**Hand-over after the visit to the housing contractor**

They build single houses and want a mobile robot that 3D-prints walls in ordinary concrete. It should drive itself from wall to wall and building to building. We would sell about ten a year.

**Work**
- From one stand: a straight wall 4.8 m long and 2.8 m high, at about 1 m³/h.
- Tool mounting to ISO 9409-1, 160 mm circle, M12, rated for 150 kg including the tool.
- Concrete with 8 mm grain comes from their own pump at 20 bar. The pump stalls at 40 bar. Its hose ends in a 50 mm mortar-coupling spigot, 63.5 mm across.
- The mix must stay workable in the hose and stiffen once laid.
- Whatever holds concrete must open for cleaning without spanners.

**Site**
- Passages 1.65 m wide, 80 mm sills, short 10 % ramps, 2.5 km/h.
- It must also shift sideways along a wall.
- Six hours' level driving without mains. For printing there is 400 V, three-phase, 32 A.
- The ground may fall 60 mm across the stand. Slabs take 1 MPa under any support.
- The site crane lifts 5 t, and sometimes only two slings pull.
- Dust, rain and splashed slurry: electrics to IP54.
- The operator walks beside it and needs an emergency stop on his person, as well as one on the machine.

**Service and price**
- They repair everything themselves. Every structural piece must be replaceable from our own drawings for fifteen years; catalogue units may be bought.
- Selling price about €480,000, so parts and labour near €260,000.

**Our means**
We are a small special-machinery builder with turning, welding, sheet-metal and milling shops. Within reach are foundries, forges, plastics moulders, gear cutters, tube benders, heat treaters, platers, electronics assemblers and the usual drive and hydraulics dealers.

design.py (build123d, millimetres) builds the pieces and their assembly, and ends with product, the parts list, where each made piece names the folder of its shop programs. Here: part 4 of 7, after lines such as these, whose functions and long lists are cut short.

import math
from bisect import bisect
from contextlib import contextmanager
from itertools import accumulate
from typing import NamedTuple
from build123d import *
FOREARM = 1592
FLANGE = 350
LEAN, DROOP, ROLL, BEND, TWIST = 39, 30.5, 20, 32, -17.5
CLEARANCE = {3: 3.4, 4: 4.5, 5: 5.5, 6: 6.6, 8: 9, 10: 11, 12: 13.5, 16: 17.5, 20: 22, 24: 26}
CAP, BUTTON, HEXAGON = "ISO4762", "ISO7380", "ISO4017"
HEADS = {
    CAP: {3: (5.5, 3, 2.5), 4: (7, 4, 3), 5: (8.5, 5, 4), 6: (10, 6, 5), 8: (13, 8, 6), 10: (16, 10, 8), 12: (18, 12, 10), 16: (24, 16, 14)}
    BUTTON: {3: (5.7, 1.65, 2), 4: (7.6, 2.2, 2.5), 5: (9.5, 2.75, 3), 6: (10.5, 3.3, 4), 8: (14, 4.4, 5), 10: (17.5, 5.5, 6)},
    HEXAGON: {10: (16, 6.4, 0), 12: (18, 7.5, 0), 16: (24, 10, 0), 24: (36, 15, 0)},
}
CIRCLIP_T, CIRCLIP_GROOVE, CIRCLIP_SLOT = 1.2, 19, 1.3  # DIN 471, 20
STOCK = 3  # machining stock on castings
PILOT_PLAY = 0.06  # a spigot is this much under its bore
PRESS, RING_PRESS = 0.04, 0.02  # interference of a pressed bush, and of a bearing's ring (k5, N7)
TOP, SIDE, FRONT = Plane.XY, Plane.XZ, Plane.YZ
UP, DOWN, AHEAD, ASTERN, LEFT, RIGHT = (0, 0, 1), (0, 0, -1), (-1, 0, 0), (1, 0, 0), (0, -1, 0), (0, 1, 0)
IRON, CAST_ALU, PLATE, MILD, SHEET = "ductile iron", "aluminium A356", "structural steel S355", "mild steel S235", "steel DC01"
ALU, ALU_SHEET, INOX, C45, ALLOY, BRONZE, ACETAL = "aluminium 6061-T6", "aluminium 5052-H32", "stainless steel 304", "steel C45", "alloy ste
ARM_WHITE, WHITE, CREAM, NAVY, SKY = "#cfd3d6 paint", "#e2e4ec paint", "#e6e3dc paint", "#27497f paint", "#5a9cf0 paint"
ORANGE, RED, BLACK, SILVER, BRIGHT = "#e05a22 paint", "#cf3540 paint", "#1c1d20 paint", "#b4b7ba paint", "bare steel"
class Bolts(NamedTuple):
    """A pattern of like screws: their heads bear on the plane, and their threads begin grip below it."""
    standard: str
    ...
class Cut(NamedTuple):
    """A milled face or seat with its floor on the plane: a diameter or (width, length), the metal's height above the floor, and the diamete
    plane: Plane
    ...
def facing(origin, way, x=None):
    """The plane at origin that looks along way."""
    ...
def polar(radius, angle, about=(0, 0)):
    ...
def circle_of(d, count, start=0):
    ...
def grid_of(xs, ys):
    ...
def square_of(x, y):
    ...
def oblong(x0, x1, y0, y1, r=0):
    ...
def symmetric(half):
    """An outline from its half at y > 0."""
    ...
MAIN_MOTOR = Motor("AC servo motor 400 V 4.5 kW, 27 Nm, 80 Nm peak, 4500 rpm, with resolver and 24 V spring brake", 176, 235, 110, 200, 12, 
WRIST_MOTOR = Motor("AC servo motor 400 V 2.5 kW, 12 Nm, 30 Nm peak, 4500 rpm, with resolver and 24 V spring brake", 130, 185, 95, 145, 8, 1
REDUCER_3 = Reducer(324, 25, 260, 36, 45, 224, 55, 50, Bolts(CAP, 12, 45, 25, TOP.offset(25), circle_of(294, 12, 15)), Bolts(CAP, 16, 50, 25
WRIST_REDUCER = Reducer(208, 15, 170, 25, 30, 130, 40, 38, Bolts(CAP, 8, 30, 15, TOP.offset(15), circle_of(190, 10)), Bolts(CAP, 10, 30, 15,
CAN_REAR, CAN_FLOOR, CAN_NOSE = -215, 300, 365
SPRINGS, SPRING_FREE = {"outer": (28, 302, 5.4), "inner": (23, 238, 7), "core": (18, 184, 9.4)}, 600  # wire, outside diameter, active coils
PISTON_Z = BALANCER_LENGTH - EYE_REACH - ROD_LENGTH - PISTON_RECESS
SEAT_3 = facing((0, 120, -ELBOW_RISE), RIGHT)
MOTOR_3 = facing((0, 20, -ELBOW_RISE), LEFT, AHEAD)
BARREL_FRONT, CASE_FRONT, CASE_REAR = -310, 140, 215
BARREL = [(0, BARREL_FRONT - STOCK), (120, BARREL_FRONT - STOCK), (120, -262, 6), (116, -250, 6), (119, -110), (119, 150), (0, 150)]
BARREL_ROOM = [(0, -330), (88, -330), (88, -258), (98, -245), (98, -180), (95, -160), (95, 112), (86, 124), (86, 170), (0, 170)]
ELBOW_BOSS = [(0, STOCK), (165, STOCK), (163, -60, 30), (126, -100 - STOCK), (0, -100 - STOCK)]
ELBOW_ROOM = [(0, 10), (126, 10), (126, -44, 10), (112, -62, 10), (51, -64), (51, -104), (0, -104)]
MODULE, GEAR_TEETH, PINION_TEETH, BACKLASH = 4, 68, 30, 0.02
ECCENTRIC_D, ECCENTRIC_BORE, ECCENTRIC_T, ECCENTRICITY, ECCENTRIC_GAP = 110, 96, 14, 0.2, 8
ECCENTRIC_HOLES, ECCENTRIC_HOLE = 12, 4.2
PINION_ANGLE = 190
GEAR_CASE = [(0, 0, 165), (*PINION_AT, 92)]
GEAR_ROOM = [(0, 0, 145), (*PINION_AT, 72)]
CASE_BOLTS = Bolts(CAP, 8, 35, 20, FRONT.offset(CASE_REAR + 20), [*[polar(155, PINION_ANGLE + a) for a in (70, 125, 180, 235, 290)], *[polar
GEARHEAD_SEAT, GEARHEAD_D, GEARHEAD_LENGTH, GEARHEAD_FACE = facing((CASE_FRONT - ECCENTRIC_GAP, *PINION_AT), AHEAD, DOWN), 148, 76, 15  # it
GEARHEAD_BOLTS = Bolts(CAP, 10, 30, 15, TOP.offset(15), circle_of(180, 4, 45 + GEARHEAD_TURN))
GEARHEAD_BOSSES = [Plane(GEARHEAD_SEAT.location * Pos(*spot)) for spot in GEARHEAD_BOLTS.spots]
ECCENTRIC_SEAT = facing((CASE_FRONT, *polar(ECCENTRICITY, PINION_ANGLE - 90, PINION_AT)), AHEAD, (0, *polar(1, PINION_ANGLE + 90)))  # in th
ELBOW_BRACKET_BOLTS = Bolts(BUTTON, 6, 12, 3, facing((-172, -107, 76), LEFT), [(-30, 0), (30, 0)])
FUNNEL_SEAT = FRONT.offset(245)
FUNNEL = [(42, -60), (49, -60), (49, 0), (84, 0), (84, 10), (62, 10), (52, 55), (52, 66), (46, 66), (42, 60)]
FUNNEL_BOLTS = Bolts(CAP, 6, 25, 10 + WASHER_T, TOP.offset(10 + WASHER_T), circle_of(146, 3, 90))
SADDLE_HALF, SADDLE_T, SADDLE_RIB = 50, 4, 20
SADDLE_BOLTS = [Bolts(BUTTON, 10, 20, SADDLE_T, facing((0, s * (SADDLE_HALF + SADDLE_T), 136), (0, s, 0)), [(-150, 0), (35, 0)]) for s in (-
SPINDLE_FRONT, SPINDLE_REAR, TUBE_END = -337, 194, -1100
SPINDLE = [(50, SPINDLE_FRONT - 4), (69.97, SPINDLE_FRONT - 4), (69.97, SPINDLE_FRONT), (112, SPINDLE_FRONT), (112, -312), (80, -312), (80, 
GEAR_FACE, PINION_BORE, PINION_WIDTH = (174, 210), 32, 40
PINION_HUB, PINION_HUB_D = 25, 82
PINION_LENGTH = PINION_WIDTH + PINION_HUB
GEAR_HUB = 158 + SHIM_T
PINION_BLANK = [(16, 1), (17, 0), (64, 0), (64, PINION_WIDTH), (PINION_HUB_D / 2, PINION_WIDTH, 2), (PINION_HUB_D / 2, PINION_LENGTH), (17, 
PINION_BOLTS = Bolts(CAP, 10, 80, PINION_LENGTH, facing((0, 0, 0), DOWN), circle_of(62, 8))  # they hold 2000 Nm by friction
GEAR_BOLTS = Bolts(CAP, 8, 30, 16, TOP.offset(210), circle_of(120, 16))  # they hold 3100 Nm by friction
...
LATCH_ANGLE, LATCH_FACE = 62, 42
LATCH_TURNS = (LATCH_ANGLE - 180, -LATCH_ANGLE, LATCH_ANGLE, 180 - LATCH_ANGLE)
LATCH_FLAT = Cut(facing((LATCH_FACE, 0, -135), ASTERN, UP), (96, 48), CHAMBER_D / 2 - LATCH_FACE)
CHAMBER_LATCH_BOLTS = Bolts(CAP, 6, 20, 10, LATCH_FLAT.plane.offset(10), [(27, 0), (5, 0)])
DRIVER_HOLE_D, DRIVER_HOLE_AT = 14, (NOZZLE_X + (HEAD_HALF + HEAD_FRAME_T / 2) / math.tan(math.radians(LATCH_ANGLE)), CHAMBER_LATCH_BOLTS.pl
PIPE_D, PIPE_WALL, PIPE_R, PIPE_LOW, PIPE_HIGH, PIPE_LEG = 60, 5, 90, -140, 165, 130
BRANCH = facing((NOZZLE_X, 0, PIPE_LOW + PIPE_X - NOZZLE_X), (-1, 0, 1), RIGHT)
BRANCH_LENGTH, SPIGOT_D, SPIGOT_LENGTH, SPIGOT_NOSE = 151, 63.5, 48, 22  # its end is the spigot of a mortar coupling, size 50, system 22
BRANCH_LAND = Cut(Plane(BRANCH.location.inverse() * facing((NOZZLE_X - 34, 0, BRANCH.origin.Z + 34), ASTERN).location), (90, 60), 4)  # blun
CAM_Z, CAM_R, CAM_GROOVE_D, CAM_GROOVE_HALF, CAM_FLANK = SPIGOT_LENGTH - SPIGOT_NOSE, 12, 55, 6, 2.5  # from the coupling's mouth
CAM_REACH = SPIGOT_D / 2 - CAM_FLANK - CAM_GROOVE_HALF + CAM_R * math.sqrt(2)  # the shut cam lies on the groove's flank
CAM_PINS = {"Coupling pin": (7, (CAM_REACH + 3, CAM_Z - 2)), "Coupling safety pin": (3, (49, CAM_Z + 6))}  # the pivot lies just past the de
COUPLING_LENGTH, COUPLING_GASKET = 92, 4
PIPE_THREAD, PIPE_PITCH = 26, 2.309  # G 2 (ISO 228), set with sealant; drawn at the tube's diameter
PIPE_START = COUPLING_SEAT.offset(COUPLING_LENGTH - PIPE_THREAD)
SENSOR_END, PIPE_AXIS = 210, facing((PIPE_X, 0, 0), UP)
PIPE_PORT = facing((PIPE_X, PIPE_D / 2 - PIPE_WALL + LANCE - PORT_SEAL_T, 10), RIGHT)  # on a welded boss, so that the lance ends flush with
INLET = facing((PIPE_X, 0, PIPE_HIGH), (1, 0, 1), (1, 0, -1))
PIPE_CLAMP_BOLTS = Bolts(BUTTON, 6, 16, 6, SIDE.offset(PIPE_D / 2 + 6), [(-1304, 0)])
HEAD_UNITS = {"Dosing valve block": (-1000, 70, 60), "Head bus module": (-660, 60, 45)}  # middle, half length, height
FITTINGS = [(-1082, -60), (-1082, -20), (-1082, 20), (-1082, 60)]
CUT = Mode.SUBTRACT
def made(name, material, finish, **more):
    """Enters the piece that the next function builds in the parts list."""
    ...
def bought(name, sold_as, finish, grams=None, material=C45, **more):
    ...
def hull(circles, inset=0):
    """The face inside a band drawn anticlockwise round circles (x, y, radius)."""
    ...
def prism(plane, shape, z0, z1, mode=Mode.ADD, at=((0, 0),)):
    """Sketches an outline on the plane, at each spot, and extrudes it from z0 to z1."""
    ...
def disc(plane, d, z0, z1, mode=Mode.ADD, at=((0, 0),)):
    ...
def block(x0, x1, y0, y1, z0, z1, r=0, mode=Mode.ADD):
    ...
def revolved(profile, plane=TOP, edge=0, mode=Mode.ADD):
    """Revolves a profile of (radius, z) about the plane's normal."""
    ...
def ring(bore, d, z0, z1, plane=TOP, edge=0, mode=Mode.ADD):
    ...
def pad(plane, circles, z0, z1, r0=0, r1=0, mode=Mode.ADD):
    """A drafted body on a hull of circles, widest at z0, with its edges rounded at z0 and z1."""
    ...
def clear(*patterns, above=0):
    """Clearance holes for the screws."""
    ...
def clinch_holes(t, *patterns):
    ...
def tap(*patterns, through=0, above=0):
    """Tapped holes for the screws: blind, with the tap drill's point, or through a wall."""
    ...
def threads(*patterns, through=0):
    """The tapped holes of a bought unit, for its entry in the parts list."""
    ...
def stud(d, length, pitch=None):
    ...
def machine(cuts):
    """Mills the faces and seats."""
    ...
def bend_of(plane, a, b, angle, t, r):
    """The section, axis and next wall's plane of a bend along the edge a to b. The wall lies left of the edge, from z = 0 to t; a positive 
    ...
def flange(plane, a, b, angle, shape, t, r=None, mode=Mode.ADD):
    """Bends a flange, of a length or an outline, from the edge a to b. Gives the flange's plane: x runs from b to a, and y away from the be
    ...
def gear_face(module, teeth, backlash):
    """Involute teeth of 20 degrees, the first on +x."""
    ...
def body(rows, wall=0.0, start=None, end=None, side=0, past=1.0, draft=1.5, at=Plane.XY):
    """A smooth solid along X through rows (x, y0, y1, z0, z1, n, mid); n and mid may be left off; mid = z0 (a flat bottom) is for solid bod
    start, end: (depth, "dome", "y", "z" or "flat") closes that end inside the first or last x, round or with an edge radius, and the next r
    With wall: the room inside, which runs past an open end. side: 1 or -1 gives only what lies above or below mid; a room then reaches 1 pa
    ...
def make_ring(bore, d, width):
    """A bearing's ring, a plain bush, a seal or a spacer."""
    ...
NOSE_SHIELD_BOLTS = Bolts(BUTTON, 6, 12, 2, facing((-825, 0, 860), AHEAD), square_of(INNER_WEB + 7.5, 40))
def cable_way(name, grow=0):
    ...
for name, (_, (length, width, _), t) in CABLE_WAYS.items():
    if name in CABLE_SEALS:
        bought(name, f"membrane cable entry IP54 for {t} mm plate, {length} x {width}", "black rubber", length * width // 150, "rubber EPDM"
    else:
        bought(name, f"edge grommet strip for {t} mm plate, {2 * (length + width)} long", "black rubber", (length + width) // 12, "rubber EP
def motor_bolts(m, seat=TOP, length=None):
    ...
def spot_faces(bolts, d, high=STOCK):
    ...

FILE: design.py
made("Outer balancer spring", "spring steel", "blackened steel")
made("Inner balancer spring", "spring steel", "blackened steel")
made("Core balancer spring", "spring steel", "blackened steel")


def make_balancer_spring(which):
    wire, d, _ = SPRINGS[which]
    with BuildPart() as spring:
        ring(d - 2 * wire, d, 0, CAN_FLOOR - PISTON_Z)
    return spring.part


# ---------------------------------------------------------------- Elbow housing and forearm
BARREL_MOUTH = facing((BARREL_FRONT, 0, 0), AHEAD)
ELBOW_CUTS = [
    Cut(SEAT_3, 336, STOCK + 6, 245),
    Cut(SEAT_3.offset(-38), REDUCER_3.body, 38, 245, True),
    Cut(facing((-58, SADDLE_HALF, 145), RIGHT), (270, 50), STOCK),
    Cut(MOTOR_3, (184, 184), STOCK),
    Cut(MOTOR_3.offset(-6), MAIN_MOTOR.pilot, 6, 96, True),
    Cut(facing((-58, -SADDLE_HALF, 145), LEFT), (270, 50), STOCK),
    Cut(FRONT.offset(CASE_REAR).shift_origin((CASE_REAR, -60, 0)), (470, 350), STOCK),
    Cut(FRONT.offset(155), 204, STOCK, 165),
    Cut(FRONT.offset(134), 190 - RING_PRESS, 21, 165, True),
    Cut(BARREL_MOUTH, 248, STOCK, 170),
    Cut(BARREL_MOUTH.offset(-35), 190 - RING_PRESS, 35, 170, True),
    *[Cut(boss, 22, STOCK) for boss in GEARHEAD_BOSSES],
    Cut(ECCENTRIC_SEAT, 118, STOCK, 84),
    Cut(ECCENTRIC_SEAT.offset(ECCENTRIC_GAP - ECCENTRIC_T), ECCENTRIC_D, ECCENTRIC_T - ECCENTRIC_GAP, 84, True),
]


def elbow_housing_casting():
    with BuildPart() as casting:
        revolved(BARREL, facing((0, 0, 0), ASTERN, UP))
        prism(MOTOR_3, oblong(-100, 100, -96, 96), STOCK, 150, CUT)  # room for motor 3
        revolved(ELBOW_BOSS, facing(SEAT_3.origin, RIGHT, DOWN))
        pad(FRONT, GEAR_CASE, CASE_REAR + STOCK, CASE_FRONT, r1=16)
        revolved([(0, STOCK), (56, STOCK), (57, -10), (0, -10)], ECCENTRIC_SEAT)
        for boss in GEARHEAD_BOSSES:
            revolved([(0, STOCK), (10, STOCK), (10.5, -1), (15, -6), (16, -40, 12), (0, -40)], boss)
        for x in (-150, 35):
            block(x - 24, x + 24, -SADDLE_HALF - STOCK, SADDLE_HALF + STOCK, 95, 156, 6)
        disc(ELBOW_BRACKET_BOLTS.plane, 20, -34, -3, at=ELBOW_BRACKET_BOLTS.spots)
        revolved(BARREL_ROOM, FRONT, mode=CUT)
        revolved(ELBOW_ROOM, SEAT_3, mode=CUT)
        pad(FRONT, GEAR_ROOM, CASE_REAR + 10, 158, r1=5, mode=CUT)
        disc(GEARHEAD_SEAT, PINION_HUB_D + 8, -36, 0, CUT)
    return casting.part


@made("Elbow housing", IRON, ARM_WHITE)
def make_elbow_housing():
    with BuildPart() as housing:
        add(elbow_housing_casting())
        machine(ELBOW_CUTS)
        tap(REDUCER_3.case_bolts.within(SEAT_3.location), motor_bolts(MAIN_MOTOR, MOTOR_3), CASE_BOLTS, ELBOW_BRACKET_BOLTS, *SADDLE_BOLTS)
        tap(GEARHEAD_BOLTS.within(GEARHEAD_SEAT.location))
        tap(*SYNC_SEATS["elbow"], above=3)
    return housing.part


GEAR_COVER_CUTS = [
    Cut(facing((CASE_REAR, -60, 0), AHEAD), (470, 350), STOCK),
    Cut(FUNNEL_SEAT, 184, STOCK, 84),
    Cut(FUNNEL_SEAT.offset(-16), 98.2, 16, 84, True),
    *spot_faces(CASE_BOLTS, 22, 7),
]


def gear_cover_casting():
    with BuildPart() as casting:
        pad(FRONT, GEAR_CASE, CASE_REAR - STOCK, 242, r1=9)
        revolved([(0, -10), (88, -10), (86, STOCK), (0, STOCK)], FUNNEL_SEAT)
        pad(FRONT, GEAR_ROOM, CASE_REAR - 10, 230, r1=6, mode=CUT)
        revolved([(0, -20), (46, -20), (45, 10), (0, 10)], FUNNEL_SEAT, mode=CUT)
    return casting.part


@made("Gear cover", CAST_ALU, ARM_WHITE)
def make_gear_cover():
    with BuildPart() as cover:
        add(gear_cover_casting())
        machine(GEAR_COVER_CUTS)
        clear(CASE_BOLTS)
        tap(FUNNEL_BOLTS.within(FUNNEL_SEAT.location), through=15)
    return cover.part


@made("Cable funnel", ACETAL, "black plastic")
def make_cable_funnel():
    with BuildPart() as funnel:
        revolved(FUNNEL, edge=1)
        clear(FUNNEL_BOLTS)
    return funnel.part

@made("Forearm spindle", C45, ARM_WHITE)
def make_forearm_spindle():
    with BuildPart() as spindle:
        revolved(SPINDLE, edge=1)
        tap(GEAR_BOLTS.within(Rot(0, 0, PINION_ANGLE - ROLL)))
        tap(ROOT_BOLTS, through=25)
        disc(Plane(FRONT.location.inverse() * FOREARM_DOWELS[0].location), DOWEL_D, 0, 25, CUT)
    return spindle.part


@made("Forearm gear", ALLOY, BRIGHT)
def make_forearm_gear():
    with BuildPart() as gear:
        prism(TOP, gear_face(MODULE, GEAR_TEETH, BACKLASH), *GEAR_FACE)
        disc(TOP, 156, GEAR_HUB, GEAR_FACE[0])
        revolved([(0, GEAR_HUB), (71, GEAR_HUB), (70, GEAR_HUB + 1), (70, SPINDLE_REAR), (50.5, SPINDLE_REAR), (50.5, 210), (0, 210)], mode=CUT)
        clear(GEAR_BOLTS)
    return gear.part


@made("Forearm pinion", ALLOY, BRIGHT)
def make_forearm_pinion():
    with BuildPart() as pinion:
        prism(TOP, gear_face(MODULE, PINION_TEETH, BACKLASH), 0, PINION_WIDTH)
        revolved([(0, 0), (50, 0), (50, PINION_WIDTH), *PINION_BLANK[4:6], (0, PINION_LENGTH)])
        revolved([(0, 0), (17, 0), (16, 1), (16, PINION_LENGTH - 1), (17, PINION_LENGTH), (0, PINION_LENGTH)], mode=CUT)
        clear(PINION_BOLTS)
    return pinion.part


def eccentric_ring_blank():
    with BuildPart() as blank:
        ring(ECCENTRIC_BORE - 2.5 * ECCENTRICITY, ECCENTRIC_D - PILOT_PLAY, 0, ECCENTRIC_T, edge=0.5)
    return blank.part


@made("Eccentric ring", C45, "blackened steel")
def make_eccentric_ring():
    with BuildPart() as part:
        add(eccentric_ring_blank())
        disc(TOP, ECCENTRIC_BORE, 0, ECCENTRIC_T, CUT, [(ECCENTRICITY, 0)])
        for way in circle_of(2, ECCENTRIC_HOLES):
            disc(facing((0, 0, ECCENTRIC_T - ECCENTRIC_GAP / 2), (*way, 0), UP), ECCENTRIC_HOLE, 0, ECCENTRIC_D, CUT)
    return part.part


bought("Forearm shim", "laminated peel shim 140 x 156 x 3, layers of 0.05", BRIGHT, 58, INOX)


@made("Elbow bracket", SHEET, BLACK)
def make_elbow_bracket():
    with BuildPart() as bracket:
        prism(ELBOW_BRACKET_BOLTS.plane, oblong(-48, 48, -16, 34, 5), -3, 0)
        clear(ELBOW_BRACKET_BOLTS)
        disc(ELBOW_BRACKET_BOLTS.plane, 7, -3, 0, CUT, [(x, 22) for x in (-30, 0, 30)])  # for cable ties
    return bracket.part


TUBE_ROOT, TUBE_TIP = FRONT.offset(SPINDLE_FRONT), facing((TUBE_END, 0, 0), AHEAD)
TUBE_CUTS = [Cut(TUBE_ROOT, 190, STOCK, 125), Cut(TUBE_ROOT.offset(-5), 140, 5, 125, True), Cut(TUBE_TIP, 190, STOCK, 125), Cut(TUBE_TIP.offset(-6), 140, 6, 125, True), Cut(HOLDER_SEATS["forearm"], (124, 50), STOCK)]
TUBE_RIMS = [Cut(TUBE_ROOT, 232, STOCK, 200), Cut(TUBE_TIP, 222, STOCK, 200)]


def forearm_tube_casting():
    with BuildPart() as casting:
        prism(HOLDER_SEATS["forearm"], oblong(-56, 56, -18, 18, 10), -44, STOCK)
        disc(FRONT, 150, TUBE_END, SPINDLE_FRONT, CUT)
        revolved(TUBE, facing((0, 0, 0), ASTERN, UP))
        prism(SIDE, hull(TUBE_WINDOW), 30, 100, CUT)
    return casting.part


@made("Forearm tube", IRON, ARM_WHITE)
def make_forearm_tube():
    with BuildPart() as tube:
        add(forearm_tube_casting())
        machine(TUBE_RIMS + TUBE_CUTS)
        clear(ROOT_BOLTS.within(FRONT.location), WRIST_BOLTS)
        tap(HOLDER_BOLTS.within(HOLDER_SEATS["forearm"].location))
        tap(*SYNC_SEATS["forearm"], above=3)
        for seat in FOREARM_DOWELS:
            disc(seat, DOWEL_D, -20, 0, CUT)
    return tube.part


@made("Centring ring", C45, "blackened steel")
def make_centring_ring():
    with BuildPart() as part:
        ring(126, 140 - PILOT_PLAY, 0, 11.9, edge=1)
    return part.part


@bought("Conduit holder", "ring clamp for 70 mm conduit, with foot", "aluminium", 650, ALU)
def make_conduit_holder():
    with BuildPart() as holder:
        block(-54, 54, -18, 18, 0, 8, 6)
        revolved([(37, -30), (46, -30), (46, -18), (57, -18, 4), (57, -2), (54, 0), (57, 2), (57, 18, 4), (46, 18), (46, 30), (37, 30)], facing((0, 0, HOLDER_RISE), ASTERN))
        block(-14, 14, -16, 16, 8, 14)
        clear(HOLDER_BOLTS)
    return holder.part


# ---------------------------------------------------------------- Wrist
WRIST_CUTS = [
    Cut(BELT_SEAT.shift_origin((165, WRIST_SIDE, 0)), (630, 280), STOCK),
    Cut(BELT_SEAT.offset(-15), WRIST_REDUCER.flange + 1, 15, 156),
    Cut(BELT_SEAT.offset(-29), WRIST_REDUCER.body, 14, 156, True),
    Cut(CABLE_SEAT.shift_origin((165, -WRIST_SIDE, 0)), (630, 280), STOCK),
    Cut(CABLE_SEAT.offset(-13), 125 - RING_PRESS, 13, 110, True),
    Cut(FRONT.offset(WRIST_ROOT), 236, STOCK, 120),
    Cut(FRONT.offset(WRIST_ROOT - 6), 140, 6, 120, True),
]


def wrist_fork_casting():
    with BuildPart() as casting:
        add(body(WRIST_ROWS, start=(136, "y")))
        block(-200, 600, -WRIST_SIDE - STOCK, WRIST_SIDE + STOCK, -200, 200, mode=Mode.INTERSECT)
        with BuildPart(mode=CUT) as gap:
            prism(SIDE, FORK, -FORK_GAP, FORK_GAP)
            fillet([e for e in gap.edges() if e.center().X > 100 and abs(e.center().Y) > FORK_GAP - 1], 16)
        pad(SIDE, [(208, 0, 36), (250, -40, 52), (390, -34, 52), (390, 34, 52), (250, 40, 52)], -118, 118, 24, 24, CUT)
        disc(FRONT, 126, 420, 510, CUT)
        disc(BELT_SEAT, WRIST_REDUCER.body - 8, -40, 10, CUT)
        disc(BELT_SEAT, 170, -50, 10, CUT, [(MOTOR_5_X, 0)])
        disc(CABLE_SEAT, 116, -40, 10, CUT, [(0, 0), (330, 0)])
    return casting.part


@made("Wrist fork", CAST_ALU, ARM_WHITE)
def make_wrist_fork():
    with BuildPart() as fork:
        add(wrist_fork_casting())
        machine(WRIST_CUTS)
        tap(CASE_5_BOLTS.within(SEAT_5.location), through=14)
        tap(WRIST_BOLTS.within(Pos(FOREARM, 0, 0)), MOTOR_PLATE_BOLTS, BELT_COVER_BOLTS.within(BELT_SEAT.location), CABLE_COVER_BOLTS.within(CABLE_SEAT.location))
        tap(*SYNC_SEATS["fork"], above=3)
        revolved([(0, 0), (DOWEL_D / 2, 0), (DOWEL_D / 2, 14), (0, 17)], Plane(Pos(FOREARM, 0, 0) * FOREARM_DOWELS[1].location), mode=CUT)
    return fork.part


@made("Motor plate", PLATE, "zinc steel")
def make_motor_plate():
    with BuildPart() as plate:
        prism(MOTOR_5, hull([(-34, 0, 78), (34, 0, 78)]), -8, 0)
        disc(MOTOR_5, WRIST_MOTOR.pilot + 0.5, -8, 0, CUT)
        prism(MOTOR_PLATE_BOLTS.plane, hull([(s * BELT_SETTING, 0, CLEARANCE[8] / 2) for s in (-1, 1)]), -8, 0, CUT, MOTOR_PLATE_BOLTS.spots)  # slots that tension the belt
        tap(motor_bolts(WRIST_MOTOR, MOTOR_5), through=8)
    return plate.part


def cover_casting(circles, high):
    with BuildPart() as casting:
        pad(TOP, circles, -STOCK, COVER_RIM + COVER_SPOT_DEEP, r1=2)
        pad(TOP, [(x, y, r - 14) for x, y, r in circles], 5, high, r1=20)
        pad(TOP, [(x, y, r - 19) for x, y, r in circles], -5, high - 5, r1=15, mode=CUT)
    return casting.part


COVER_FACE = Cut(facing((165, 0, 0), DOWN), (600, 260), STOCK)
BELT_COVER_SPOTS, CABLE_COVER_SPOTS = (spot_faces(bolts, COVER_SPOT_D, COVER_SPOT_DEEP) for bolts in (BELT_COVER_BOLTS, CABLE_COVER_BOLTS))
HOLDER_PAD = Plane(CABLE_SEAT.location.inverse() * HOLDER_SEATS["wrist"].location)


def belt_cover_casting():
    return cover_casting(BELT_COVER, BELT_COVER_HIGH)


def cable_cover_casting():
    with BuildPart() as casting:
        add(cover_casting(CABLE_COVER, CABLE_COVER_HIGH))
        for at in HOLDER_BOLTS.within(HOLDER_PAD.location).places:
            revolved([(0, -12), (12, -12), (10, -21), (0, -21)], Plane(at))
    return casting.part


@made("Belt cover", CAST_ALU, ARM_WHITE)
def make_belt_cover():
    with BuildPart() as cover:
        add(belt_cover_casting())
        machine([COVER_FACE, *BELT_COVER_SPOTS])
        clear(BELT_COVER_BOLTS)
    return cover.part


@made("Cable cover", CAST_ALU, ARM_WHITE)
def make_cable_cover():
    with BuildPart() as cover:
        add(cable_cover_casting())
        machine([COVER_FACE, *CABLE_COVER_SPOTS])
        clear(CABLE_COVER_BOLTS)
        tap(HOLDER_BOLTS.within(HOLDER_PAD.location), through=13)
    return cover.part


TILT_CUTS = [
    Cut(SEAT_6, 218, STOCK, 150),
    Cut(SEAT_6.offset(-47), WRIST_REDUCER.body, 47, 150, True),
    Cut(FRONT.offset(TILT_REAR), 208, STOCK, 130),
    Cut(facing((0, TILT_SIDE, 0), RIGHT), 150, STOCK),
    Cut(facing((0, TILT_SIDE - 5, 0), RIGHT), WRIST_REDUCER.hub, 5, 0, True),
    Cut(TRUNNION_SEAT.offset(5), 150, STOCK, 44),
    Cut(TRUNNION_SEAT, 100, 5, 44, True),
]


def tilt_housing_casting():
    with BuildPart() as casting:
        revolved(TILT, facing((0, 0, 0), ASTERN, UP))
        disc(SIDE, 144, -TILT_SIDE - STOCK, TILT_SIDE + STOCK)
        with BuildSketch(FRONT.offset(-110)):
            Circle(86)
            Rectangle(138, 200, mode=Mode.INTERSECT)
            with Locations((-60, 0)):
                RectangleRounded(48, 38, 3)
        extrude(amount=200, mode=CUT)
        disc(FRONT, WRIST_REDUCER.body - 8, -160, -106, CUT)
        disc(TRUNNION_SEAT, 50, -30, 20, CUT)
    return casting.part


@made("Tilt housing", IRON, ARM_WHITE)
def make_tilt_housing():
    with BuildPart() as housing:
        add(tilt_housing_casting())
        machine(TILT_CUTS)
        tap(WRIST_REDUCER.case_bolts.within(SEAT_6.location), HUB_5_BOLTS.within(SEAT_5.location), TRUNNION_BOLTS.within(TRUNNION_SEAT.location), TILT_CAP_BOLTS.within(FRONT.offset(TILT_REAR).location))
        tap(*SYNC_SEATS["tilt"], above=3)
    return housing.part


@made("Tilt cap", ALU, ARM_WHITE)
def make_tilt_cap():
    with BuildPart() as cap:
        revolved(TILT_CAP, edge=0.5)
        clear(TILT_CAP_BOLTS)
    return cap.part


@made("Wrist trunnion", C45, "blackened steel")
def make_wrist_trunnion():
    with BuildPart() as trunnion:
        revolved(TRUNNION, edge=1)
        clear(TRUNNION_BOLTS)
    return trunnion.part


@made("Tool flange", PLATE, "nickel")
def make_tool_flange():
    with BuildPart() as spool:
        revolved(SPOOL, edge=0.8)
        clear(WRIST_REDUCER.hub_bolts.within(Pos(0, 0, -WRIST_REDUCER.face)))
        tap(TOOL_BOLTS.within(SPOOL_SEAT.location.inverse()), through=25)
        tap(SYNC_SEATS["flange"][0].within(SPOOL_SEAT.location.inverse()), above=3)
        disc(TOOL_BOLTS.within(SPOOL_SEAT.location.inverse()).plane, DOWEL_D, -TOOL_BOLTS.grip - 25, 0, CUT, TOOL_DOWELS)
    return spool.part


made("Tool centring ring", C45, "nickel")


@bought("Tool dowel", "ISO2338 10x30", BRIGHT)
def make_tool_dowel():
    with BuildPart() as dowel:
        ring(0, DOWEL_D, 0, DOWEL_LENGTH, edge=1)
    return dowel.part


@bought("Diamond pin", "diamond locating pin, hardened and ground, shank 10 m6 x 18, head 9.95 x 12", BRIGHT, 15, "bearing steel 100Cr6")
def make_diamond_pin():
    neck, r = DOWEL_LENGTH - DIAMOND_HEAD, DIAMOND_D / 2
    land = DIAMOND_LAND / 2, math.sqrt(r ** 2 - (DIAMOND_LAND / 2) ** 2)
    with BuildPart() as pin:
        revolved([(0, 0), (DOWEL_D / 2, 0), (DOWEL_D / 2, neck), (r, neck), (r, DOWEL_LENGTH), (0, DOWEL_LENGTH)], edge=1)
        for turn in (0, 180):
            prism(TOP.rotated((0, 0, turn)), symmetric([(DIAMOND_WIDTH / 2, 0), land, (DOWEL_D, DOWEL_D)]), neck, DOWEL_LENGTH, CUT)
    return pin.part


@made("Conduit guide", SHEET, "nickel")
def make_conduit_guide():
    with BuildPart() as guide:
        roof = TOP.offset(CONDUIT_GUIDE_Z)
        prism(roof, oblong(-319, -226, -55, 55), 0, 3)
        flange(roof, (-226, -55), (-226, 55), -90, [(0, 0), (110, 0), (110, 62, 10), (0, 62, 10)], 3)
        flange(roof, (-319, 55), (-319, -55), -90, [(0, 0), (110, 0), (110, 62, 10), (0, 62, 10)], 3)
        clear(JAW_BOLTS)
    return guide.part


# ---------------------------------------------------------------- Hose saddle
SADDLE_Z = SADDLE_CENTRE[1] + SADDLE_FLOOR


@made("Saddle cheek", PLATE, CREAM)
def make_saddle_cheek():
    x, z = SADDLE_CENTRE
    low, high, under = SADDLE_Z - SADDLE_LIP, z + SADDLE_RIM, SADDLE_FLOOR - SADDLE_LIP
    front, rear, web_end = SADDLE_Z - SADDLE_FRONT_WEB, SADDLE_Z - SADDLE_REAR_WEB, polar(under, SADDLE_WEB_END, SADDLE_CENTRE)
    with BuildPart() as cheek:
        with BuildSketch(SIDE):
            with BuildLine():
                Polyline((x, high), (168, high), (168, low + 22), (110, low + 22), (110, high), (-235, high), (-235, low + 22), (SADDLE_TIP, low + 22), (SADDLE_TIP, low), (-184, front), (-184, 121), (68, 121), (68, rear), (x, rear))
                TangentArc((x, rear), web_end, tangent=(1, 0))
                CenterArc(SADDLE_CENTRE, under, 0, SADDLE_WEB_END)
                CenterArc(SADDLE_CENTRE, SADDLE_RIM, 5, 85)
                ThreePointArc((x + under, z), (x + under - 6, z - 40), (x + under - 24, z - 78))
                ThreePointArc(polar(SADDLE_RIM, 5, SADDLE_CENTRE), (x + SADDLE_RIM + 10, z - 15), (x + SADDLE_RIM + 36, z - 55))
                Polyline((x + under - 24, z - 78), (x + SADDLE_RIM + 24, z - 78), (x + SADDLE_RIM + 36, z - 55))
            make_face()
            fillet([v for v in vertices() if SADDLE_TIP + 1 < v.X < x - 1 and rear - 1 < v.Y < high - 1], SADDLE_CORNER_R)
            with Locations(polar(SADDLE_RIM + 6, 16, SADDLE_CENTRE)):
                Circle(20)
                Circle(7, mode=CUT)
        extrude(amount=SADDLE_T)
        clear(SADDLE_BOLTS[0].within(Pos(0, SADDLE_HALF, 0)))
    return cheek.part


@made("Saddle floor", PLATE, CREAM)
def make_saddle_floor():
    with BuildPart() as floor:
        plane = TOP.offset(SADDLE_Z - SADDLE_T)
        prism(plane, oblong(SADDLE_TIP, SADDLE_CENTRE[0], -SADDLE_HALF, SADDLE_HALF), 0, SADDLE_T)
        flange(plane, (SADDLE_CENTRE[0], -SADDLE_HALF), (SADDLE_CENTRE[0], SADDLE_HALF), -95, 48, SADDLE_T, SADDLE_FLOOR - SADDLE_T)
        clear(*[HOSE_CLAMP_BOLTS.within(Pos(x, 0, SADDLE_Z)) for x in HOSE_CLAMPS])
    return floor.part


@made("Saddle front rib", PLATE, CREAM)
def make_saddle_front_rib():
    with BuildPart() as rib:
        block(SADDLE_TIP, -184, 0, SADDLE_RIB, SADDLE_Z - SADDLE_T, SADDLE_Z)
    return rib.part


@made("Saddle rear rib", PLATE, CREAM)
def make_saddle_rear_rib():
    with BuildPart() as rib:
        plane = TOP.offset(SADDLE_Z - SADDLE_T)
        prism(plane, oblong(68, SADDLE_CENTRE[0], 0, SADDLE_RIB), 0, SADDLE_T)
        flange(plane, (SADDLE_CENTRE[0], 0), (SADDLE_CENTRE[0], SADDLE_RIB), -72, 40, SADDLE_T, SADDLE_FLOOR - SADDLE_T)
    return rib.part


COUPLING_BOLTS = Bolts(CAP, 6, 16, 8, facing((SADDLE_TIP, 0, HOSE_Z), AHEAD), [(-36, 40), (36, 40)])


@made("Coupling plate", PLATE, CREAM)
def make_coupling_plate():
    with BuildPart() as plate:
        prism(FRONT, oblong(-SADDLE_HALF, SADDLE_HALF, SADDLE_Z, HOSE_Z), SADDLE_TIP, SADDLE_TIP + 8)
        disc(FRONT, 58, SADDLE_TIP, SADDLE_TIP + 8, CUT, [(0, HOSE_Z)])
        clear(COUPLING_BOLTS)
    return plate.part


def cam_levers(plane, z):
    """The two levers of a coupling whose mouth lies at z."""
    section = Plane(plane.origin, x_dir=plane.x_dir, z_dir=-plane.y_dir)
    for s in (-1, 1):
        prism(section, [(s * 36, z - 6), (s * 56, z - 6, 6), (s * 56, z - 30, 6), (s * 51, z - 80, 2), (s * 45, z - 80, 2), (s * 45, z - 34), (s * 36, z - 34)], -8, 8)


@bought("Saddle coupling", "bulkhead lever coupling DN 50, 50 bar", "stainless steel", 2600, INOX, threads=threads(COUPLING_BOLTS, through=10))
def make_saddle_coupling():
    with BuildPart() as coupling:
        plane = facing((SADDLE_TIP + 8, 0, HOSE_Z), ASTERN)
        revolved([(23, -115), (34, -115), (34, -100), (29, -94), (29, -84), (36, -78), (36, -40), (28, -34), (28, 12), (33, 16), (33, 45), (42, 52), (42, 125), (23, 125)], plane, 1)
        prism(plane, [(-46, -50, 5), (46, -50, 5), (46, -25), (-46, -25)], 0, 10)
        cam_levers(plane, 125)
        tap(COUPLING_BOLTS, through=10)
    return coupling.part


@bought("Hose clamp", "hinged hose clamp 75, with foot", "chrome", 600, INOX, threads=threads(HOSE_CLAMP_BOLTS))
def make_hose_clamp():
    with BuildPart() as clamp:
        rise = HOSE_Z - SADDLE_Z
        block(-18, 18, -40, 40, 0, 40)
        disc(FRONT, 92, -18, 18, at=[(0, rise)])
        block(-12, 12, -22, 22, rise + 38, rise + 60, 4)
        disc(FRONT, 76, -18, 18, CUT, [(0, rise)])
        tap(HOSE_CLAMP_BOLTS)
    return clamp.part


# ---------------------------------------------------------------- Print head
@made("Head back plate", ALU, "aluminium")
def make_head_back_plate():
    with BuildPart() as plate:
        prism(FRONT, oblong(-HEAD_HALF, HEAD_HALF, -HEAD_ROOT, HEAD_ROOT), -FLANGE - 16, -FLANGE)
        disc(FRONT, 80, -FLANGE - 16, -FLANGE, CUT)
        clear(TOOL_BOLTS)
        disc(TOOL_BOLTS.plane, DOWEL_D, -TOOL_BOLTS.grip, 0, CUT, TOOL_DOWELS)
    return plate.part


@made("Head frame", ALU, "aluminium")
def make_head_frame():
    with BuildPart() as frame:
        prism(SIDE, HEAD_FRAME, HEAD_HALF, HEAD_HALF + HEAD_FRAME_T)
        prism(SIDE, HEAD_WINDOW, HEAD_HALF, HEAD_HALF + HEAD_FRAME_T, CUT)
        tap(FRONT_COVER_BOLTS, REAR_COVER_BOLTS, through=HEAD_FRAME_T)
        disc(SIDE, 6, HEAD_HALF, HEAD_HALF + HEAD_FRAME_T, CUT, [KNOB_AT])
        disc(SIDE, DRIVER_HOLE_D, HEAD_HALF, HEAD_HALF + HEAD_FRAME_T, CUT, [DRIVER_HOLE_AT])
    return frame.part


@made("Head front cover", ALU_SHEET, NAVY)
def make_head_front_cover():
    with BuildPart() as cover:
        prism(HEAD_SIDE, HEAD_FRONT_COVER, -2, 0)
        clear(FRONT_COVER_BOLTS)
        disc(HEAD_SIDE, CLEARANCE[6], -2, 0, CUT, [KNOB_AT])
    return cover.part


@made("Head rear cover", ALU_SHEET, WHITE)
def make_head_rear_cover():
    with BuildPart() as cover:
        prism(HEAD_SIDE, HEAD_REAR_COVER, -2, 0)
        clear(REAR_COVER_BOLTS)
    return cover.part


@bought("Cover knob", "plain aluminium knob 55, stud M6", "aluminium", 190, ALU, threads=stud(6, 8))
def make_cover_knob():
    with BuildPart() as knob:
        revolved([(0, -8), (3, -8), (3, 0), (27.5, 0), (27.5, 30), (0, 30)], edge=1)
    return knob.part


@made("Head roof", ALU_SHEET, "aluminium")
def make_head_roof():
    with BuildPart() as roof:
        prism(HEAD_ROOF, oblong(0, 785, -HEAD_HALF, HEAD_HALF), -HEAD_ROOF_T, 0)
        disc(ENTRY_SEAT, CONDUIT, -HEAD_ROOF_T, 0, CUT)
        clinch_holes(HEAD_ROOF_T, ENTRY_BOLTS.within(ENTRY_SEAT.location))
        prism(CABLE_WAYS["Head roof grommet"][0], cable_way("Head roof grommet"), -HEAD_ROOF_T, 0, CUT)
    return roof.part


@bought("Conduit elbow", "flanged elbow for 70 mm corrugated conduit, IP66, with locking ring, strain relief and side outlet", "black plastic", 380, "PA6")
def make_conduit_elbow():
    bend, mouth = facing((0, ENTRY_R, 0), AHEAD, LEFT), facing((0, ENTRY_R, ENTRY_R), RIGHT)

    def quarter(d, mode):
        with BuildSketch() as face:
            Circle(d / 2)
        revolve(face.sketch, Axis(bend.origin, bend.z_dir), 90, mode=mode)

    with BuildPart() as elbow:
        quarter(CONDUIT + 10, Mode.ADD)
        block(-60, 60, -52, 52, 0, ENTRY_BOLTS.grip, 10)
        ring(0, CONDUIT - 0.4, -HEAD_ROOF_T - 3, 0, edge=1)  # it lines the roof's hole
        ring(0, CONDUIT + 18, 0, ENTRY_SOCKET, mouth, 2)
        disc(HOSE_OUTLET, 34, 0, 50)
        quarter(ENTRY_BORE, CUT)
        disc(TOP, ENTRY_BORE, -HEAD_ROOF_T - 3, 0, CUT)
        disc(mouth, CONDUIT, 0, ENTRY_SOCKET, CUT)
        disc(HOSE_OUTLET, 28, 0, 50, CUT)
        clear(ENTRY_BOLTS)
    return elbow.part


@bought("Conduit jaw", "ribbed clamp jaw for 70 mm corrugated conduit, with four M6 inserts", "black plastic", 110, "PA6", threads=threads(JAW_BOLTS))
def make_conduit_jaw():
    """Its ribs lie in the conduit's grooves; both are drawn smooth"""
    (x, y), r = JAW_HALF, CONDUIT / 2
    with BuildPart() as jaw:
        prism(SIDE, oblong(JAW_X - x, JAW_X + x, JAW_Z - 28, CONDUIT_GUIDE_Z, 4), -y, y)
        prism(SIDE, hull([(JAW_X, JAW_Z, r), (JAW_X, JAW_Z - r, r)]), -y, y, CUT)
        tap(JAW_BOLTS)
    return jaw.part


def head_unit_bolts(name):
    x, half, _ = HEAD_UNITS[name]
    return Bolts(BUTTON, 5, 12, 3, facing((x, 0, HEAD_FLOOR), DOWN), [(15 - half, 0), (half - 15, 0)])


LASER_BOLTS = Bolts(BUTTON, 5, 12, 3, facing((LASER_X, 0, HEAD_FLOOR), DOWN), [(-45, 0), (45, 0)])


@made("Head floor", ALU_SHEET, "aluminium")
def make_head_floor():
    plane = TOP.offset(HEAD_FLOOR)
    with BuildPart() as floor:
        prism(plane, oblong(-1110, -564, -HEAD_HALF, HEAD_HALF), 0, 3)
        flange(plane, (-564, -HEAD_HALF), (-564, HEAD_HALF), 12, 190, 3, 4)
        prism(plane, oblong(-60, 60, -3.5, 3.5, 3), 0, 3, CUT, [(x, s * y) for x in (-960, LASER_X, -650) for y in (50, 66, 82) for s in (-1, 1)] + grid_of((-960, -650), (-34, -18, 18, 34)))
        disc(plane, 72, 0, 3, CUT, [(LASER_X, 0)])
        disc(plane, 22, 0, 3, CUT, FITTINGS)
        clear(LASER_BOLTS, *map(head_unit_bolts, HEAD_UNITS))
    return floor.part


@bought("Dosing valve block", "valve block 24 V for accelerator and flushing water, with four push-in fittings, one of them plugged", "aluminium", 2400, ALU, threads=threads(head_unit_bolts("Dosing valve block")))
def make_dosing_valve_block():
    x, half, high = HEAD_UNITS["Dosing valve block"]
    with BuildPart() as valves:
        block(x - half, x + half, -12, 12, HEAD_FLOOR + 3, HEAD_FLOOR + 20)
        block(x - 100, x + half, -78, 78, HEAD_FLOOR + 20, HEAD_FLOOR + high, 5)
        disc(TOP, 20, HEAD_FLOOR - 26, HEAD_FLOOR + 20, at=FITTINGS)
        tap(head_unit_bolts("Dosing valve block"))
    return valves.part


@bought("Head bus module", "fieldbus I/O module 24 V, IP67", "dark grey plastic", 450, "PBT-GF30", threads=threads(head_unit_bolts("Head bus module")))
def make_head_bus_module():
    x, half, high = HEAD_UNITS["Head bus module"]
    with BuildPart() as module:
        block(x - half, x + half, -30, 30, HEAD_FLOOR + 3, HEAD_FLOOR + high, 5)
        disc(TOP, 14, HEAD_FLOOR + high, HEAD_FLOOR + high + 12, at=grid_of((x - 36, x, x + 36), (-14, 14)))
        tap(head_unit_bolts("Head bus module"))
    return module.part


@bought("Layer scanner", "laser distance scanner 24 V", "aluminium", 650, ALU, threads=threads(LASER_BOLTS))
def make_layer_scanner():
    with BuildPart() as scanner:
        block(LASER_X - 55, LASER_X + 55, -42, 42, HEAD_FLOOR + 3, HEAD_FLOOR + 45, 8)
        revolved([(0, -24), (35, -24, 3), (35, -16), (28, -16), (28, -4), (35, -4), (35, 3), (0, 3)], facing((LASER_X, 0, HEAD_FLOOR), UP))
        tap(LASER_BOLTS)
    return scanner.part


@made("Mixer deck", ALU, "aluminium")
def make_mixer_deck():
    with BuildPart() as deck:
        block(-62, 90, -HEAD_HALF, HEAD_HALF, MIXER_DECK, MIXER_DECK + 12)
        disc(TOP, 37, MIXER_DECK, MIXER_DECK + 12, CUT)
        clear(CARTRIDGE_BOLTS)
    return deck.part


@made("Pipe saddle", ALU, "aluminium")
def make_pipe_saddle():
    r = PIPE_D / 2
    with BuildPart() as saddle:
        prism(TOP, symmetric([(PIPE_X + 12, r), (HEAD_NOSE - 4, r, 4), (HEAD_NOSE - 4, HEAD_HALF), (HEAD_NOSE + 16, HEAD_HALF)]), -10, 10)
        disc(TOP, PIPE_D, -10, 10, CUT, [(PIPE_X, 0)])
        tap(PIPE_CLAMP_BOLTS, PIPE_CLAMP_BOLTS.sided(1))
    return saddle.part


PIPE_CLAMP, CHAMBER_LATCH = "toggle strap clamp for 60 pipe", "hook toggle clamp 7 kN, with adjustable hook and safety catch"


def lever_tang(mode=Mode.ADD):
    disc(FRONT, 6, -1358, -1322, mode, [(-PIPE_D / 2 - 12, 0)])

@bought("Pipe clamp", PIPE_CLAMP, "stainless steel", 420, INOX)
def make_pipe_clamp():
    r = PIPE_D / 2
    with BuildPart() as clamp:
        disc(TOP, PIPE_D + 12, -15, 15, at=[(PIPE_X, 0)])
        block(PIPE_X, -1296, -r - 6, r + 6, -15, 15)
        block(PIPE_X - 10, -1356, -r - 20, -r - 4, -11, 11, 4)
        lever_tang()
        disc(TOP, PIPE_D, -15, 15, CUT, [(PIPE_X, 0)])
        block(PIPE_X, -1290, -r, r, -15, 15, mode=CUT)
        clear(PIPE_CLAMP_BOLTS, PIPE_CLAMP_BOLTS.sided(1))
    return clamp.part


@bought("Pipe clamp lever", PIPE_CLAMP, "red plastic", 12, "PVC")
def make_pipe_clamp_lever():
    with BuildPart() as lever:
        prism(SIDE, [(-1356, -10), (-1312, -10, 8), (-1312, 10, 8), (-1356, 10)], PIPE_D / 2 + 7, PIPE_D / 2 + 17)
        lever_tang(CUT)
    return lever.part


MIXER_MOTOR = "right-angle servo gear motor 400 V 750 W, 5:1, hollow shaft 20"


@bought("Mixer motor", MIXER_MOTOR, BLACK, 6500, threads=threads(CARTRIDGE_BOLTS))
def make_mixer_motor():
    low = MIXER_DECK + 12
    with BuildPart() as motor:
        block(-46, 46, -46, 46, low, low + 90, 6)
        prism(FRONT, oblong(-40, 40, low + 6, low + 86, 12), 46, 250)
        block(205, 240, -14, 14, low + 86, low + 104, 3)  # keyed socket
        revolved([(0, low), (17.03, low), (17.03, low + 19.9), (24, low + 19.9), (24, low + 40.1), (17.03, low + 40.1), (17.03, low + 62), (0, low + 62)], mode=CUT)
        tap(CARTRIDGE_BOLTS)
    return motor.part


@bought("Mixer motor output", MIXER_MOTOR, BRIGHT, 420)
def make_mixer_motor_output():
    low = MIXER_DECK + 12
    with BuildPart() as output:
        revolved([(10.02, low + 1), (17, low + 1), (17, low + 20), (23.9, low + 20), (23.9, low + 40), (17, low + 40), (17, low + 60), (10.02, low + 60)])
        block(8, 12, -8, 8, -38, low + 60)  # drives the shaft's flat
    return output.part


SHAFT_FLAT = Cut(facing((8, 0, -20), ASTERN, UP), (40, 40), 2)


@made("Mixer shaft", INOX, "stainless steel")
def make_mixer_shaft():
    with BuildPart() as shaft:
        ring(0, MIXER_SHAFT + 0.01, SHAFT_END, -10, edge=1)  # k5
        for z in CIRCLIP_GROOVES:
            ring(CIRCLIP_GROOVE, MIXER_SHAFT + 2, z, z + CIRCLIP_SLOT, mode=CUT)
        machine([SHAFT_FLAT])
    return shaft.part


def mixer_paddle_blank():
    half = PADDLE_WIDTH / 2
    with BuildPart() as blank:
        prism(TOP, symmetric([(5, half), (PADDLE_R - 1, half), (PADDLE_R, 2)]), -PADDLE_T / 2, PADDLE_T / 2)
    return blank.part


@made("Mixer paddle", INOX, "stainless steel")
def make_mixer_paddle():
    with BuildPart() as paddle:
        add(mixer_paddle_blank())
        disc(Plane(PADDLE_PLANE.location.inverse()), MIXER_SHAFT, -PADDLE_WIDTH, PADDLE_WIDTH, CUT)
    return paddle.part


bought("Mixer bearing inner ring", "BEARING 6004", BRIGHT)
bought("Mixer bearing outer ring", "BEARING 6004", BRIGHT)
MIXER_SEAL = "balanced high-pressure mechanical seal for slurry, 50 bar, shaft 20 (EN 12756), silicon carbide faces, covered spring"
bought("Mixer seal", MIXER_SEAL, "dark grey plastic", 20, INOX)
bought("Mixer seal rotor", MIXER_SEAL, "stainless steel", 90, INOX)
bought("Barrier seal", "rotary shaft seal 20 x 30 x 7, FKM", "black rubber", 6, "rubber FKM")
for name, bore in O_RINGS.items():
    bought(name, f"ORING {bore}x{CORD}", "black rubber")


@bought("Shaft circlip", "shaft circlip DIN 471 20 x 1.2, groove 19 x 1.3", "blackened steel", 1.3, "spring steel")
def make_shaft_circlip():
    with BuildPart() as clip:
        disc(TOP, 23.2, 0, CIRCLIP_T, at=[(0, 0.5)])
        block(-5.8, 5.8, -13, -6, 0, CIRCLIP_T, 1)
        disc(TOP, CIRCLIP_GROOVE, 0, CIRCLIP_T, CUT)
        block(-1.8, 1.8, -14, 0, 0, CIRCLIP_T, mode=CUT)
        disc(TOP, 2, 0, CIRCLIP_T, CUT, [(-3.8, -10.9), (3.8, -10.9)])
    return clip.part


@made("Bearing spacer", INOX, "stainless steel")
def make_bearing_spacer():
    return make_ring(36, 41.8, 46)


def chamber_latch_bolts():
    return [CHAMBER_LATCH_BOLTS.within(Rot(0, 0, turn)) for turn in LATCH_TURNS]


def bearing_cartridge_blank():
    with BuildPart() as blank:
        revolved(CARTRIDGE, edge=0.8)
    return blank.part


@made("Bearing cartridge", INOX, "stainless steel")
def make_bearing_cartridge():
    with BuildPart() as cartridge:
        add(bearing_cartridge_blank())
        revolved(RING_GROOVE, mode=CUT)
        machine([LATCH_FLAT._replace(plane=Plane(Rot(0, 0, turn) * LATCH_FLAT.plane.location)) for turn in LATCH_TURNS])
        clear(CARTRIDGE_BOLTS)
        tap(*chamber_latch_bolts())
        tap(GREASE_PORT)
        disc(GREASE_PORT.plane, 3.5, -34, 0, CUT)
        disc(FRONT, LEAK_HOLE_D, 0, 50, CUT, [(0, LEAK_HOLE_Z)])
    return cartridge.part


@made("Mixing chamber", INOX, "stainless steel")
def make_mixing_chamber():
    with BuildPart() as chamber:
        revolved(CHAMBER, TOP.rotated((0, 0, 90)), 0.8)
        disc(Plane(NOZZLE_AXIS.location.inverse() * BRANCH.location), PIPE_D - 2 * PIPE_WALL, 0, 120, CUT)
        machine(PORT_CUTS)
        for port in PORTS:
            disc(port, PORT_D, -PORT_FACE, 0, CUT)
    return chamber.part


def inlet_branch_blank():
    bore, r, floor = PIPE_D / 2 - PIPE_WALL, SPIGOT_D / 2, CAM_GROOVE_D / 2
    low, high = (BRANCH_LENGTH - SPIGOT_LENGTH + CAM_Z + s * CAM_GROOVE_HALF for s in (-1, 1))
    groove = [(r, low - CAM_FLANK), (r - CAM_FLANK, low), (floor, low), (floor, high), (r - CAM_FLANK, high), (r, high + CAM_FLANK)]
    with BuildPart() as blank:
        revolved([(bore, 20), (r, 20), *groove, (r, BRANCH_LENGTH - 1), (r - 1, BRANCH_LENGTH), (bore, BRANCH_LENGTH)])
    return blank.part


@made("Inlet branch", INOX, "stainless steel")
def make_inlet_branch():
    with BuildPart() as branch:
        add(inlet_branch_blank())
        disc(Plane(BRANCH.location.inverse() * NOZZLE_AXIS.location), CHAMBER_D, -400, -200, CUT)
        machine([BRANCH_LAND])
    return branch.part


def nozzle_blank():
    with BuildPart() as blank:
        revolved(NOZZLE, edge=0.8)
    return blank.part


@made("Nozzle", INOX, "stainless steel")
def make_nozzle():
    with BuildPart() as nozzle:
        add(nozzle_blank())
        machine([NOZZLE_SOCKET])
    return nozzle.part


made("Chamber lug", INOX, "stainless steel")
made("Nozzle lug", INOX, "stainless steel")
# At 40 bar each screw bears 12 kN, and bends the chamber's lug with 140 MPa. It is long enough to hold until the nozzle's ring has left its seat.
# These two are turned by hand, and have no thread locker.
NOZZLE_BOLTS = Bolts(CAP, 8, 45, 21, TOP.offset(LUG_Z + 21), [(0, -72), (0, 72)])


def make_lug(d, hole):
    with BuildPart() as lug:
        prism(TOP, [(-18, 30), (18, 30), (18, 84, 8), (-18, 84, 8)], 0, 20)
        disc(TOP, d, 0, 20, CUT)
        disc(TOP, hole, 0, 20, CUT, [NOZZLE_BOLTS.spots[1]])
    return lug.part


@bought("Nozzle grip", "press-on star grip 40 for cap screws M8", "black plastic", 25, "PA6")
def make_nozzle_grip():
    head, high, _ = HEADS[CAP][NOZZLE_BOLTS.d]
    seat = (head - RING_PRESS) / 2
    with BuildPart() as grip:
        revolved([(seat, 1), (20, 1), (20, 20), (0, 20), (0, high), (seat, high)], edge=1)
        disc(TOP, 12, 0, 21, CUT, circle_of(48, 6))
    return grip.part


@bought("Chamber clamp", CHAMBER_LATCH, "stainless steel", 310, INOX)
def make_chamber_clamp():
    with BuildPart() as clamp:
        prism(SIDE, [(LATCH_FACE, -96), (52, -96), (52, -138), (66, -148, 4), (66, -200), (55, -200), (55, -207), (40.5, -207), (40.5, -196), (45, -196), (45, -166), (LATCH_FACE, -166)], -12, 12)
        clear(CHAMBER_LATCH_BOLTS)
    return clamp.part


@bought("Chamber clamp lever", CHAMBER_LATCH, "red plastic", 22, "PVC")
def make_chamber_clamp_lever():
    with BuildPart() as lever:
        prism(FRONT, [(-13, -200), (13, -200), (13, -272, 10), (-13, -272, 10)], 56, 66)
    return lever.part


bought("Port seal", "bonded seal M12, 12.7 x 19 x 1.5, stainless with EPDM lip", "stainless steel", 2, INOX)


@bought("Injector", "needle injector M12 x 1.5, 60 bar, with lance, check valve in its tip and push-in elbow", "stainless steel", 130, INOX, threads=stud(PORT_D, PORT_THREAD, PORT_PITCH))
def make_injector():
    with BuildPart() as injector:
        revolved([(0, -LANCE), (LANCE_D / 2, -LANCE), (LANCE_D / 2, -PORT_THREAD), (PORT_D / 2, -PORT_THREAD), (PORT_D / 2, 0), (8, 0), (8, 52), (5, 52), (5, 64), (0, 64)], edge=0.6)
        prism(TOP, circle_of(24, 6), 0, 30)
        disc(TOP, 3, -LANCE, 30, CUT)
    return injector.part


def pipe_boss_blank():
    with BuildPart() as blank:
        ring(0, PORT_FACE_D, -20, 0, edge=0.5)
    return blank.part


@made("Pipe boss", INOX, "stainless steel")
def make_pipe_boss():
    with BuildPart() as boss:
        add(pipe_boss_blank())
        disc(Plane(PIPE_PORT.location.inverse() * PIPE_AXIS.location), PIPE_D, -30, 50, CUT)
        disc(TOP, PORT_D, -20, 0, CUT)
    return boss.part


def pipe_thread(end, male=False, plane=TOP):
    return {"male": male, "d": PIPE_D, "pitch": PIPE_PITCH, "from": tuple(plane.offset(end - PIPE_THREAD).origin), "to": tuple(plane.offset(end).origin)}


@made("Inlet pipe", INOX, "stainless steel", threads=[pipe_thread(PIPE_THREAD, True, PIPE_START), pipe_thread(PIPE_LEG, True, INLET)])
def make_inlet_pipe():
    with BuildPart() as pipe:
        with BuildLine(SIDE) as path:
            FilletPolyline((PIPE_START.origin.X, PIPE_START.origin.Z), (PIPE_X, PIPE_LOW), (PIPE_X, PIPE_HIGH), polar(PIPE_LEG, 45, (PIPE_X, PIPE_HIGH)), radius=PIPE_R)
        with BuildSketch(PIPE_START):
            Circle(PIPE_D / 2)
            Circle(PIPE_D / 2 - PIPE_WALL, mode=CUT)
        sweep(path=path.line)
        disc(PIPE_PORT, LANCE_D + 0.5, -LANCE - 2, 0, CUT)
    return pipe.part


COUPLING = "mortar lever coupling size 50, system 22, 50 bar, female G 2, with gasket and sprung safety pins"
bought("Coupling gasket", COUPLING, "black rubber", 7, "rubber EPDM")


@bought("Pipe coupling", COUPLING, "#b9b29a paint", 1400, INOX, threads=[pipe_thread(COUPLING_LENGTH)])
def make_pipe_coupling():
    socket, bore, floor, stop = SPIGOT_D / 2 + 0.05, PIPE_D / 2 - PIPE_WALL, SPIGOT_LENGTH + COUPLING_GASKET, COUPLING_LENGTH - PIPE_THREAD
    with BuildPart() as coupling:
        revolved([(socket, 0), (39, 0), (39, 14), (42, 16), (42, 60), (38, 62), (38, 74), (41, 76), (41, COUPLING_LENGTH), (PIPE_D / 2, COUPLING_LENGTH), (PIPE_D / 2, stop), (bore, stop), (bore, floor), (socket, floor)], edge=1)
        for side in (SIDE, SIDE.rotated((0, 0, 180))):
            prism(side, oblong(33, 53, CAM_Z - 14, CAM_Z + 10, 4), -14, 14)
            prism(side, oblong(26, 56, CAM_Z - CAM_R - 5, CAM_Z + CAM_R + 1), -6.2, 6.2, CUT)
            for d, spot in CAM_PINS.values():
                disc(side, d, -14, 14, CUT, [spot])
    return coupling.part


@bought("Coupling lever", COUPLING, "#b9b29a paint", 80, INOX)
def make_coupling_lever():
    with BuildPart() as lever:
        disc(SIDE, 2 * CAM_R, -6, 6, at=[(CAM_REACH, CAM_Z)])
        prism(SIDE, [(43, CAM_Z), (51, CAM_Z), (53, 44, 20), (50, 94, 2), (44, 94, 2)], -6, 6)
        for d, spot in CAM_PINS.values():
            disc(SIDE, d, -6, 6, CUT, [spot])
    return lever.part


bought("Coupling pin", COUPLING, "stainless steel", 8, INOX)
bought("Coupling safety pin", COUPLING, "stainless steel", 2, INOX)


def make_coupling_pin(name):
    d, spot = CAM_PINS[name]
    with BuildPart() as pin:
        disc(SIDE, d, -14, 14, at=[spot])
    return pin.part


@bought("Pressure sensor", "in-line pressure sensor DN 50, 50 bar, 24 V, female and male G 2", "chrome", 2600, INOX, threads=[pipe_thread(PIPE_LEG), pipe_thread(SENSOR_END, True)])
def make_pressure_sensor():
    r, bore, lead = PIPE_D / 2, PIPE_D / 2 - PIPE_WALL, PIPE_LEG - PIPE_THREAD
    with BuildPart() as sensor:
        revolved([(r + 0.5, 60), (35, 60), (35, 72), (43, 72), (43, 180), (r, 180), (r, SENSOR_END), (bore, SENSOR_END), (bore, PIPE_LEG), (r, PIPE_LEG), (r, lead), (r + 0.5, lead)], edge=1)
        block(40, 68, -18, 18, 85, 175, 5)
    return sensor.part


# ---------------------------------------------------------------- Body panels
def shortened(a, b, by=2):
    way = (Vector(b) - Vector(a)).normalized() * by
    return (a[0] + way.X, a[1] + way.Y), (b[0] - way.X, b[1] - way.Y)


class Rim(NamedTuple):
    """An edge of a side panel that folds in twice by 45 degrees; the bevel grows by the mitres at its two ends."""
    a: tuple
    b: tuple
    mitres: tuple
    bevel: float = BEVEL

    @property
    def length(self):
        return math.dist(self.a, self.b)

    @property
    def slope(self):
        return bend_of(SKIN, self.a, self.b, -45, SKIN_T, PANEL_R)[2]

    @property
    def crest(self):
        return (self.length + self.mitres[0], self.bevel), (-self.mitres[1], self.bevel)

    @property
    def ledge(self):
        return bend_of(self.slope, *self.crest, -45, SKIN_T, PANEL_R)[2]

    def fold(self, width, shape=None):
        flange(SKIN, self.a, self.b, -45, shape or [(0, 0), (self.length, 0), *self.crest], SKIN_T, PANEL_R)
        flange(self.slope, *self.crest, -45, width, SKIN_T, PANEL_R)


DECK_RIM = Rim(*shortened(FRONT_PANEL[-2], NOSE_TOP), (-21, 0))
PILLAR_RIM = Rim(*shortened(BROW, KNEE), (24, -21))
ROOF_RIM = Rim(*shortened(RIDGE, BROW), (4, 24))
TAIL_RIM = Rim(*shortened(TAIL, RIDGE), (-10, 4))
CORNER_RIM = Rim((REAR_CORNER, 965), (REAR_CORNER, 1900), (165, 5), 257.5)
CORNER = CORNER_RIM.slope.offset(SKIN_T)  # x runs down from its top, y toward the rear
ROOF_BOLTS = [Bolts(BUTTON, 6, 12, SKIN_T, rim.ledge.offset(2 * SKIN_T), [(70, 28), (450, 28)]) for rim in (ROOF_RIM, TAIL_RIM)]
BACK_BOLTS = Bolts(BUTTON, 6, 12, SKIN_T, CORNER_RIM.ledge.offset(2 * SKIN_T), [(x, 24) for x in (60, 550, 1040)])
GUARD_BOLTS = Bolts(BUTTON, 6, 12, GUARD_T, PILLAR_RIM.ledge.offset(SKIN_T + GUARD_T), [(640, 84), (770, 84)])
VENT_BOLTS = Bolts(BUTTON, 6, 12, SKIN_T, CORNER.offset(SKIN_T), grid_of((485, 820), (28, 230)))
CONTROLS = {"Signal lamp": [(72, 101), (72, 136), (72, 171)], "Main switch": [(192, 146)], "Charge gauge": [(300, 136)]}
CONTROL_CUTOUTS = {"Signal lamp": 12.5, "Main switch": 22.3, "Charge gauge": (60, 32), "Service socket": (34, 80), "Emergency stop": 22.3, "Mains isolator": (45, 45), "Nose camera": (30, 50), "Nose sensor": 30.5, "Hood display": (130, 70)}
SOCKET_AT = (655, 136)
BACK_X = CORNER_RIM.ledge.offset(SKIN_T).origin.X
CAMERA_SEAT = NOSE_SHIELD_BOLTS.plane
EAVES_BOLTS = Bolts(BUTTON, 6, 12, SKIN_T, facing((BACK_X + 2 * SKIN_T, 0, 1882), ASTERN), [(y, 0) for y in (-400, 0, 400)])
STOP_SEAT = facing((BACK_X + SKIN_T, -330, 1500), ASTERN)
ISOLATOR_SEAT = facing((BACK_X + SKIN_T, -200, 1300), ASTERN)
OUTLET_SEATS, OUTLET_BOLTS = [facing((BACK_X, y, 1718), AHEAD) for y in (-140, 140)], Bolts(BUTTON, 5, 12, SKIN_T, facing((0, 0, -SKIN_T), DOWN), square_of(100, 94))
INLETS = {"mains": (-200, 1060, 40.5), "additive": (200, 845, 22), "water": (260, 845, 22)}  # y, z and hole in the back panel


def cutout(plane, name, spots, z0=-SKIN_T, z1=0, grow=0, mode=CUT):
    size = CONTROL_CUTOUTS[name]
    if isinstance(size, tuple):
        prism(plane, oblong(-size[0] / 2 - grow, size[0] / 2 + grow, -size[1] / 2 - grow, size[1] / 2 + grow, 2), z0, z1, mode, spots)
    else:
        disc(plane, size + 2 * grow, z0, z1, mode, spots)


@made("Left front panel", SHEET, WHITE)
def make_left_front_panel():
    with BuildPart() as panel:
        prism(SKIN, FRONT_PANEL, 0, SKIN_T)
        DECK_RIM.fold(LEDGE)
        corner = flange(SKIN, (NOSE_CORNER, NOSE_TOP[1] - 4), FRONT_PANEL[0], -45, 110, SKIN_T)
        flange(corner, (0, 108), (0, 6), -14, [(0, 0), (102, 0), (36, 50)], SKIN_T)
        disc(LIFT_SEATS[0], 82, 0, 30, CUT)
        clear(SEAM_BOLTS)
    return panel.part


def flapway(inset, r=0):
    """The opening behind a flap, with its corner cut off under the roof's slope."""
    x0, x1, z0, z1 = FLAPWAY
    return [(x0 + inset, z0 + inset, r), (x1 - inset, z0 + inset, r), (x1 - inset, z1 - 40 - inset, r), (RIDGE[0], z1 - inset), (x0 + inset, z1 - inset, r)]
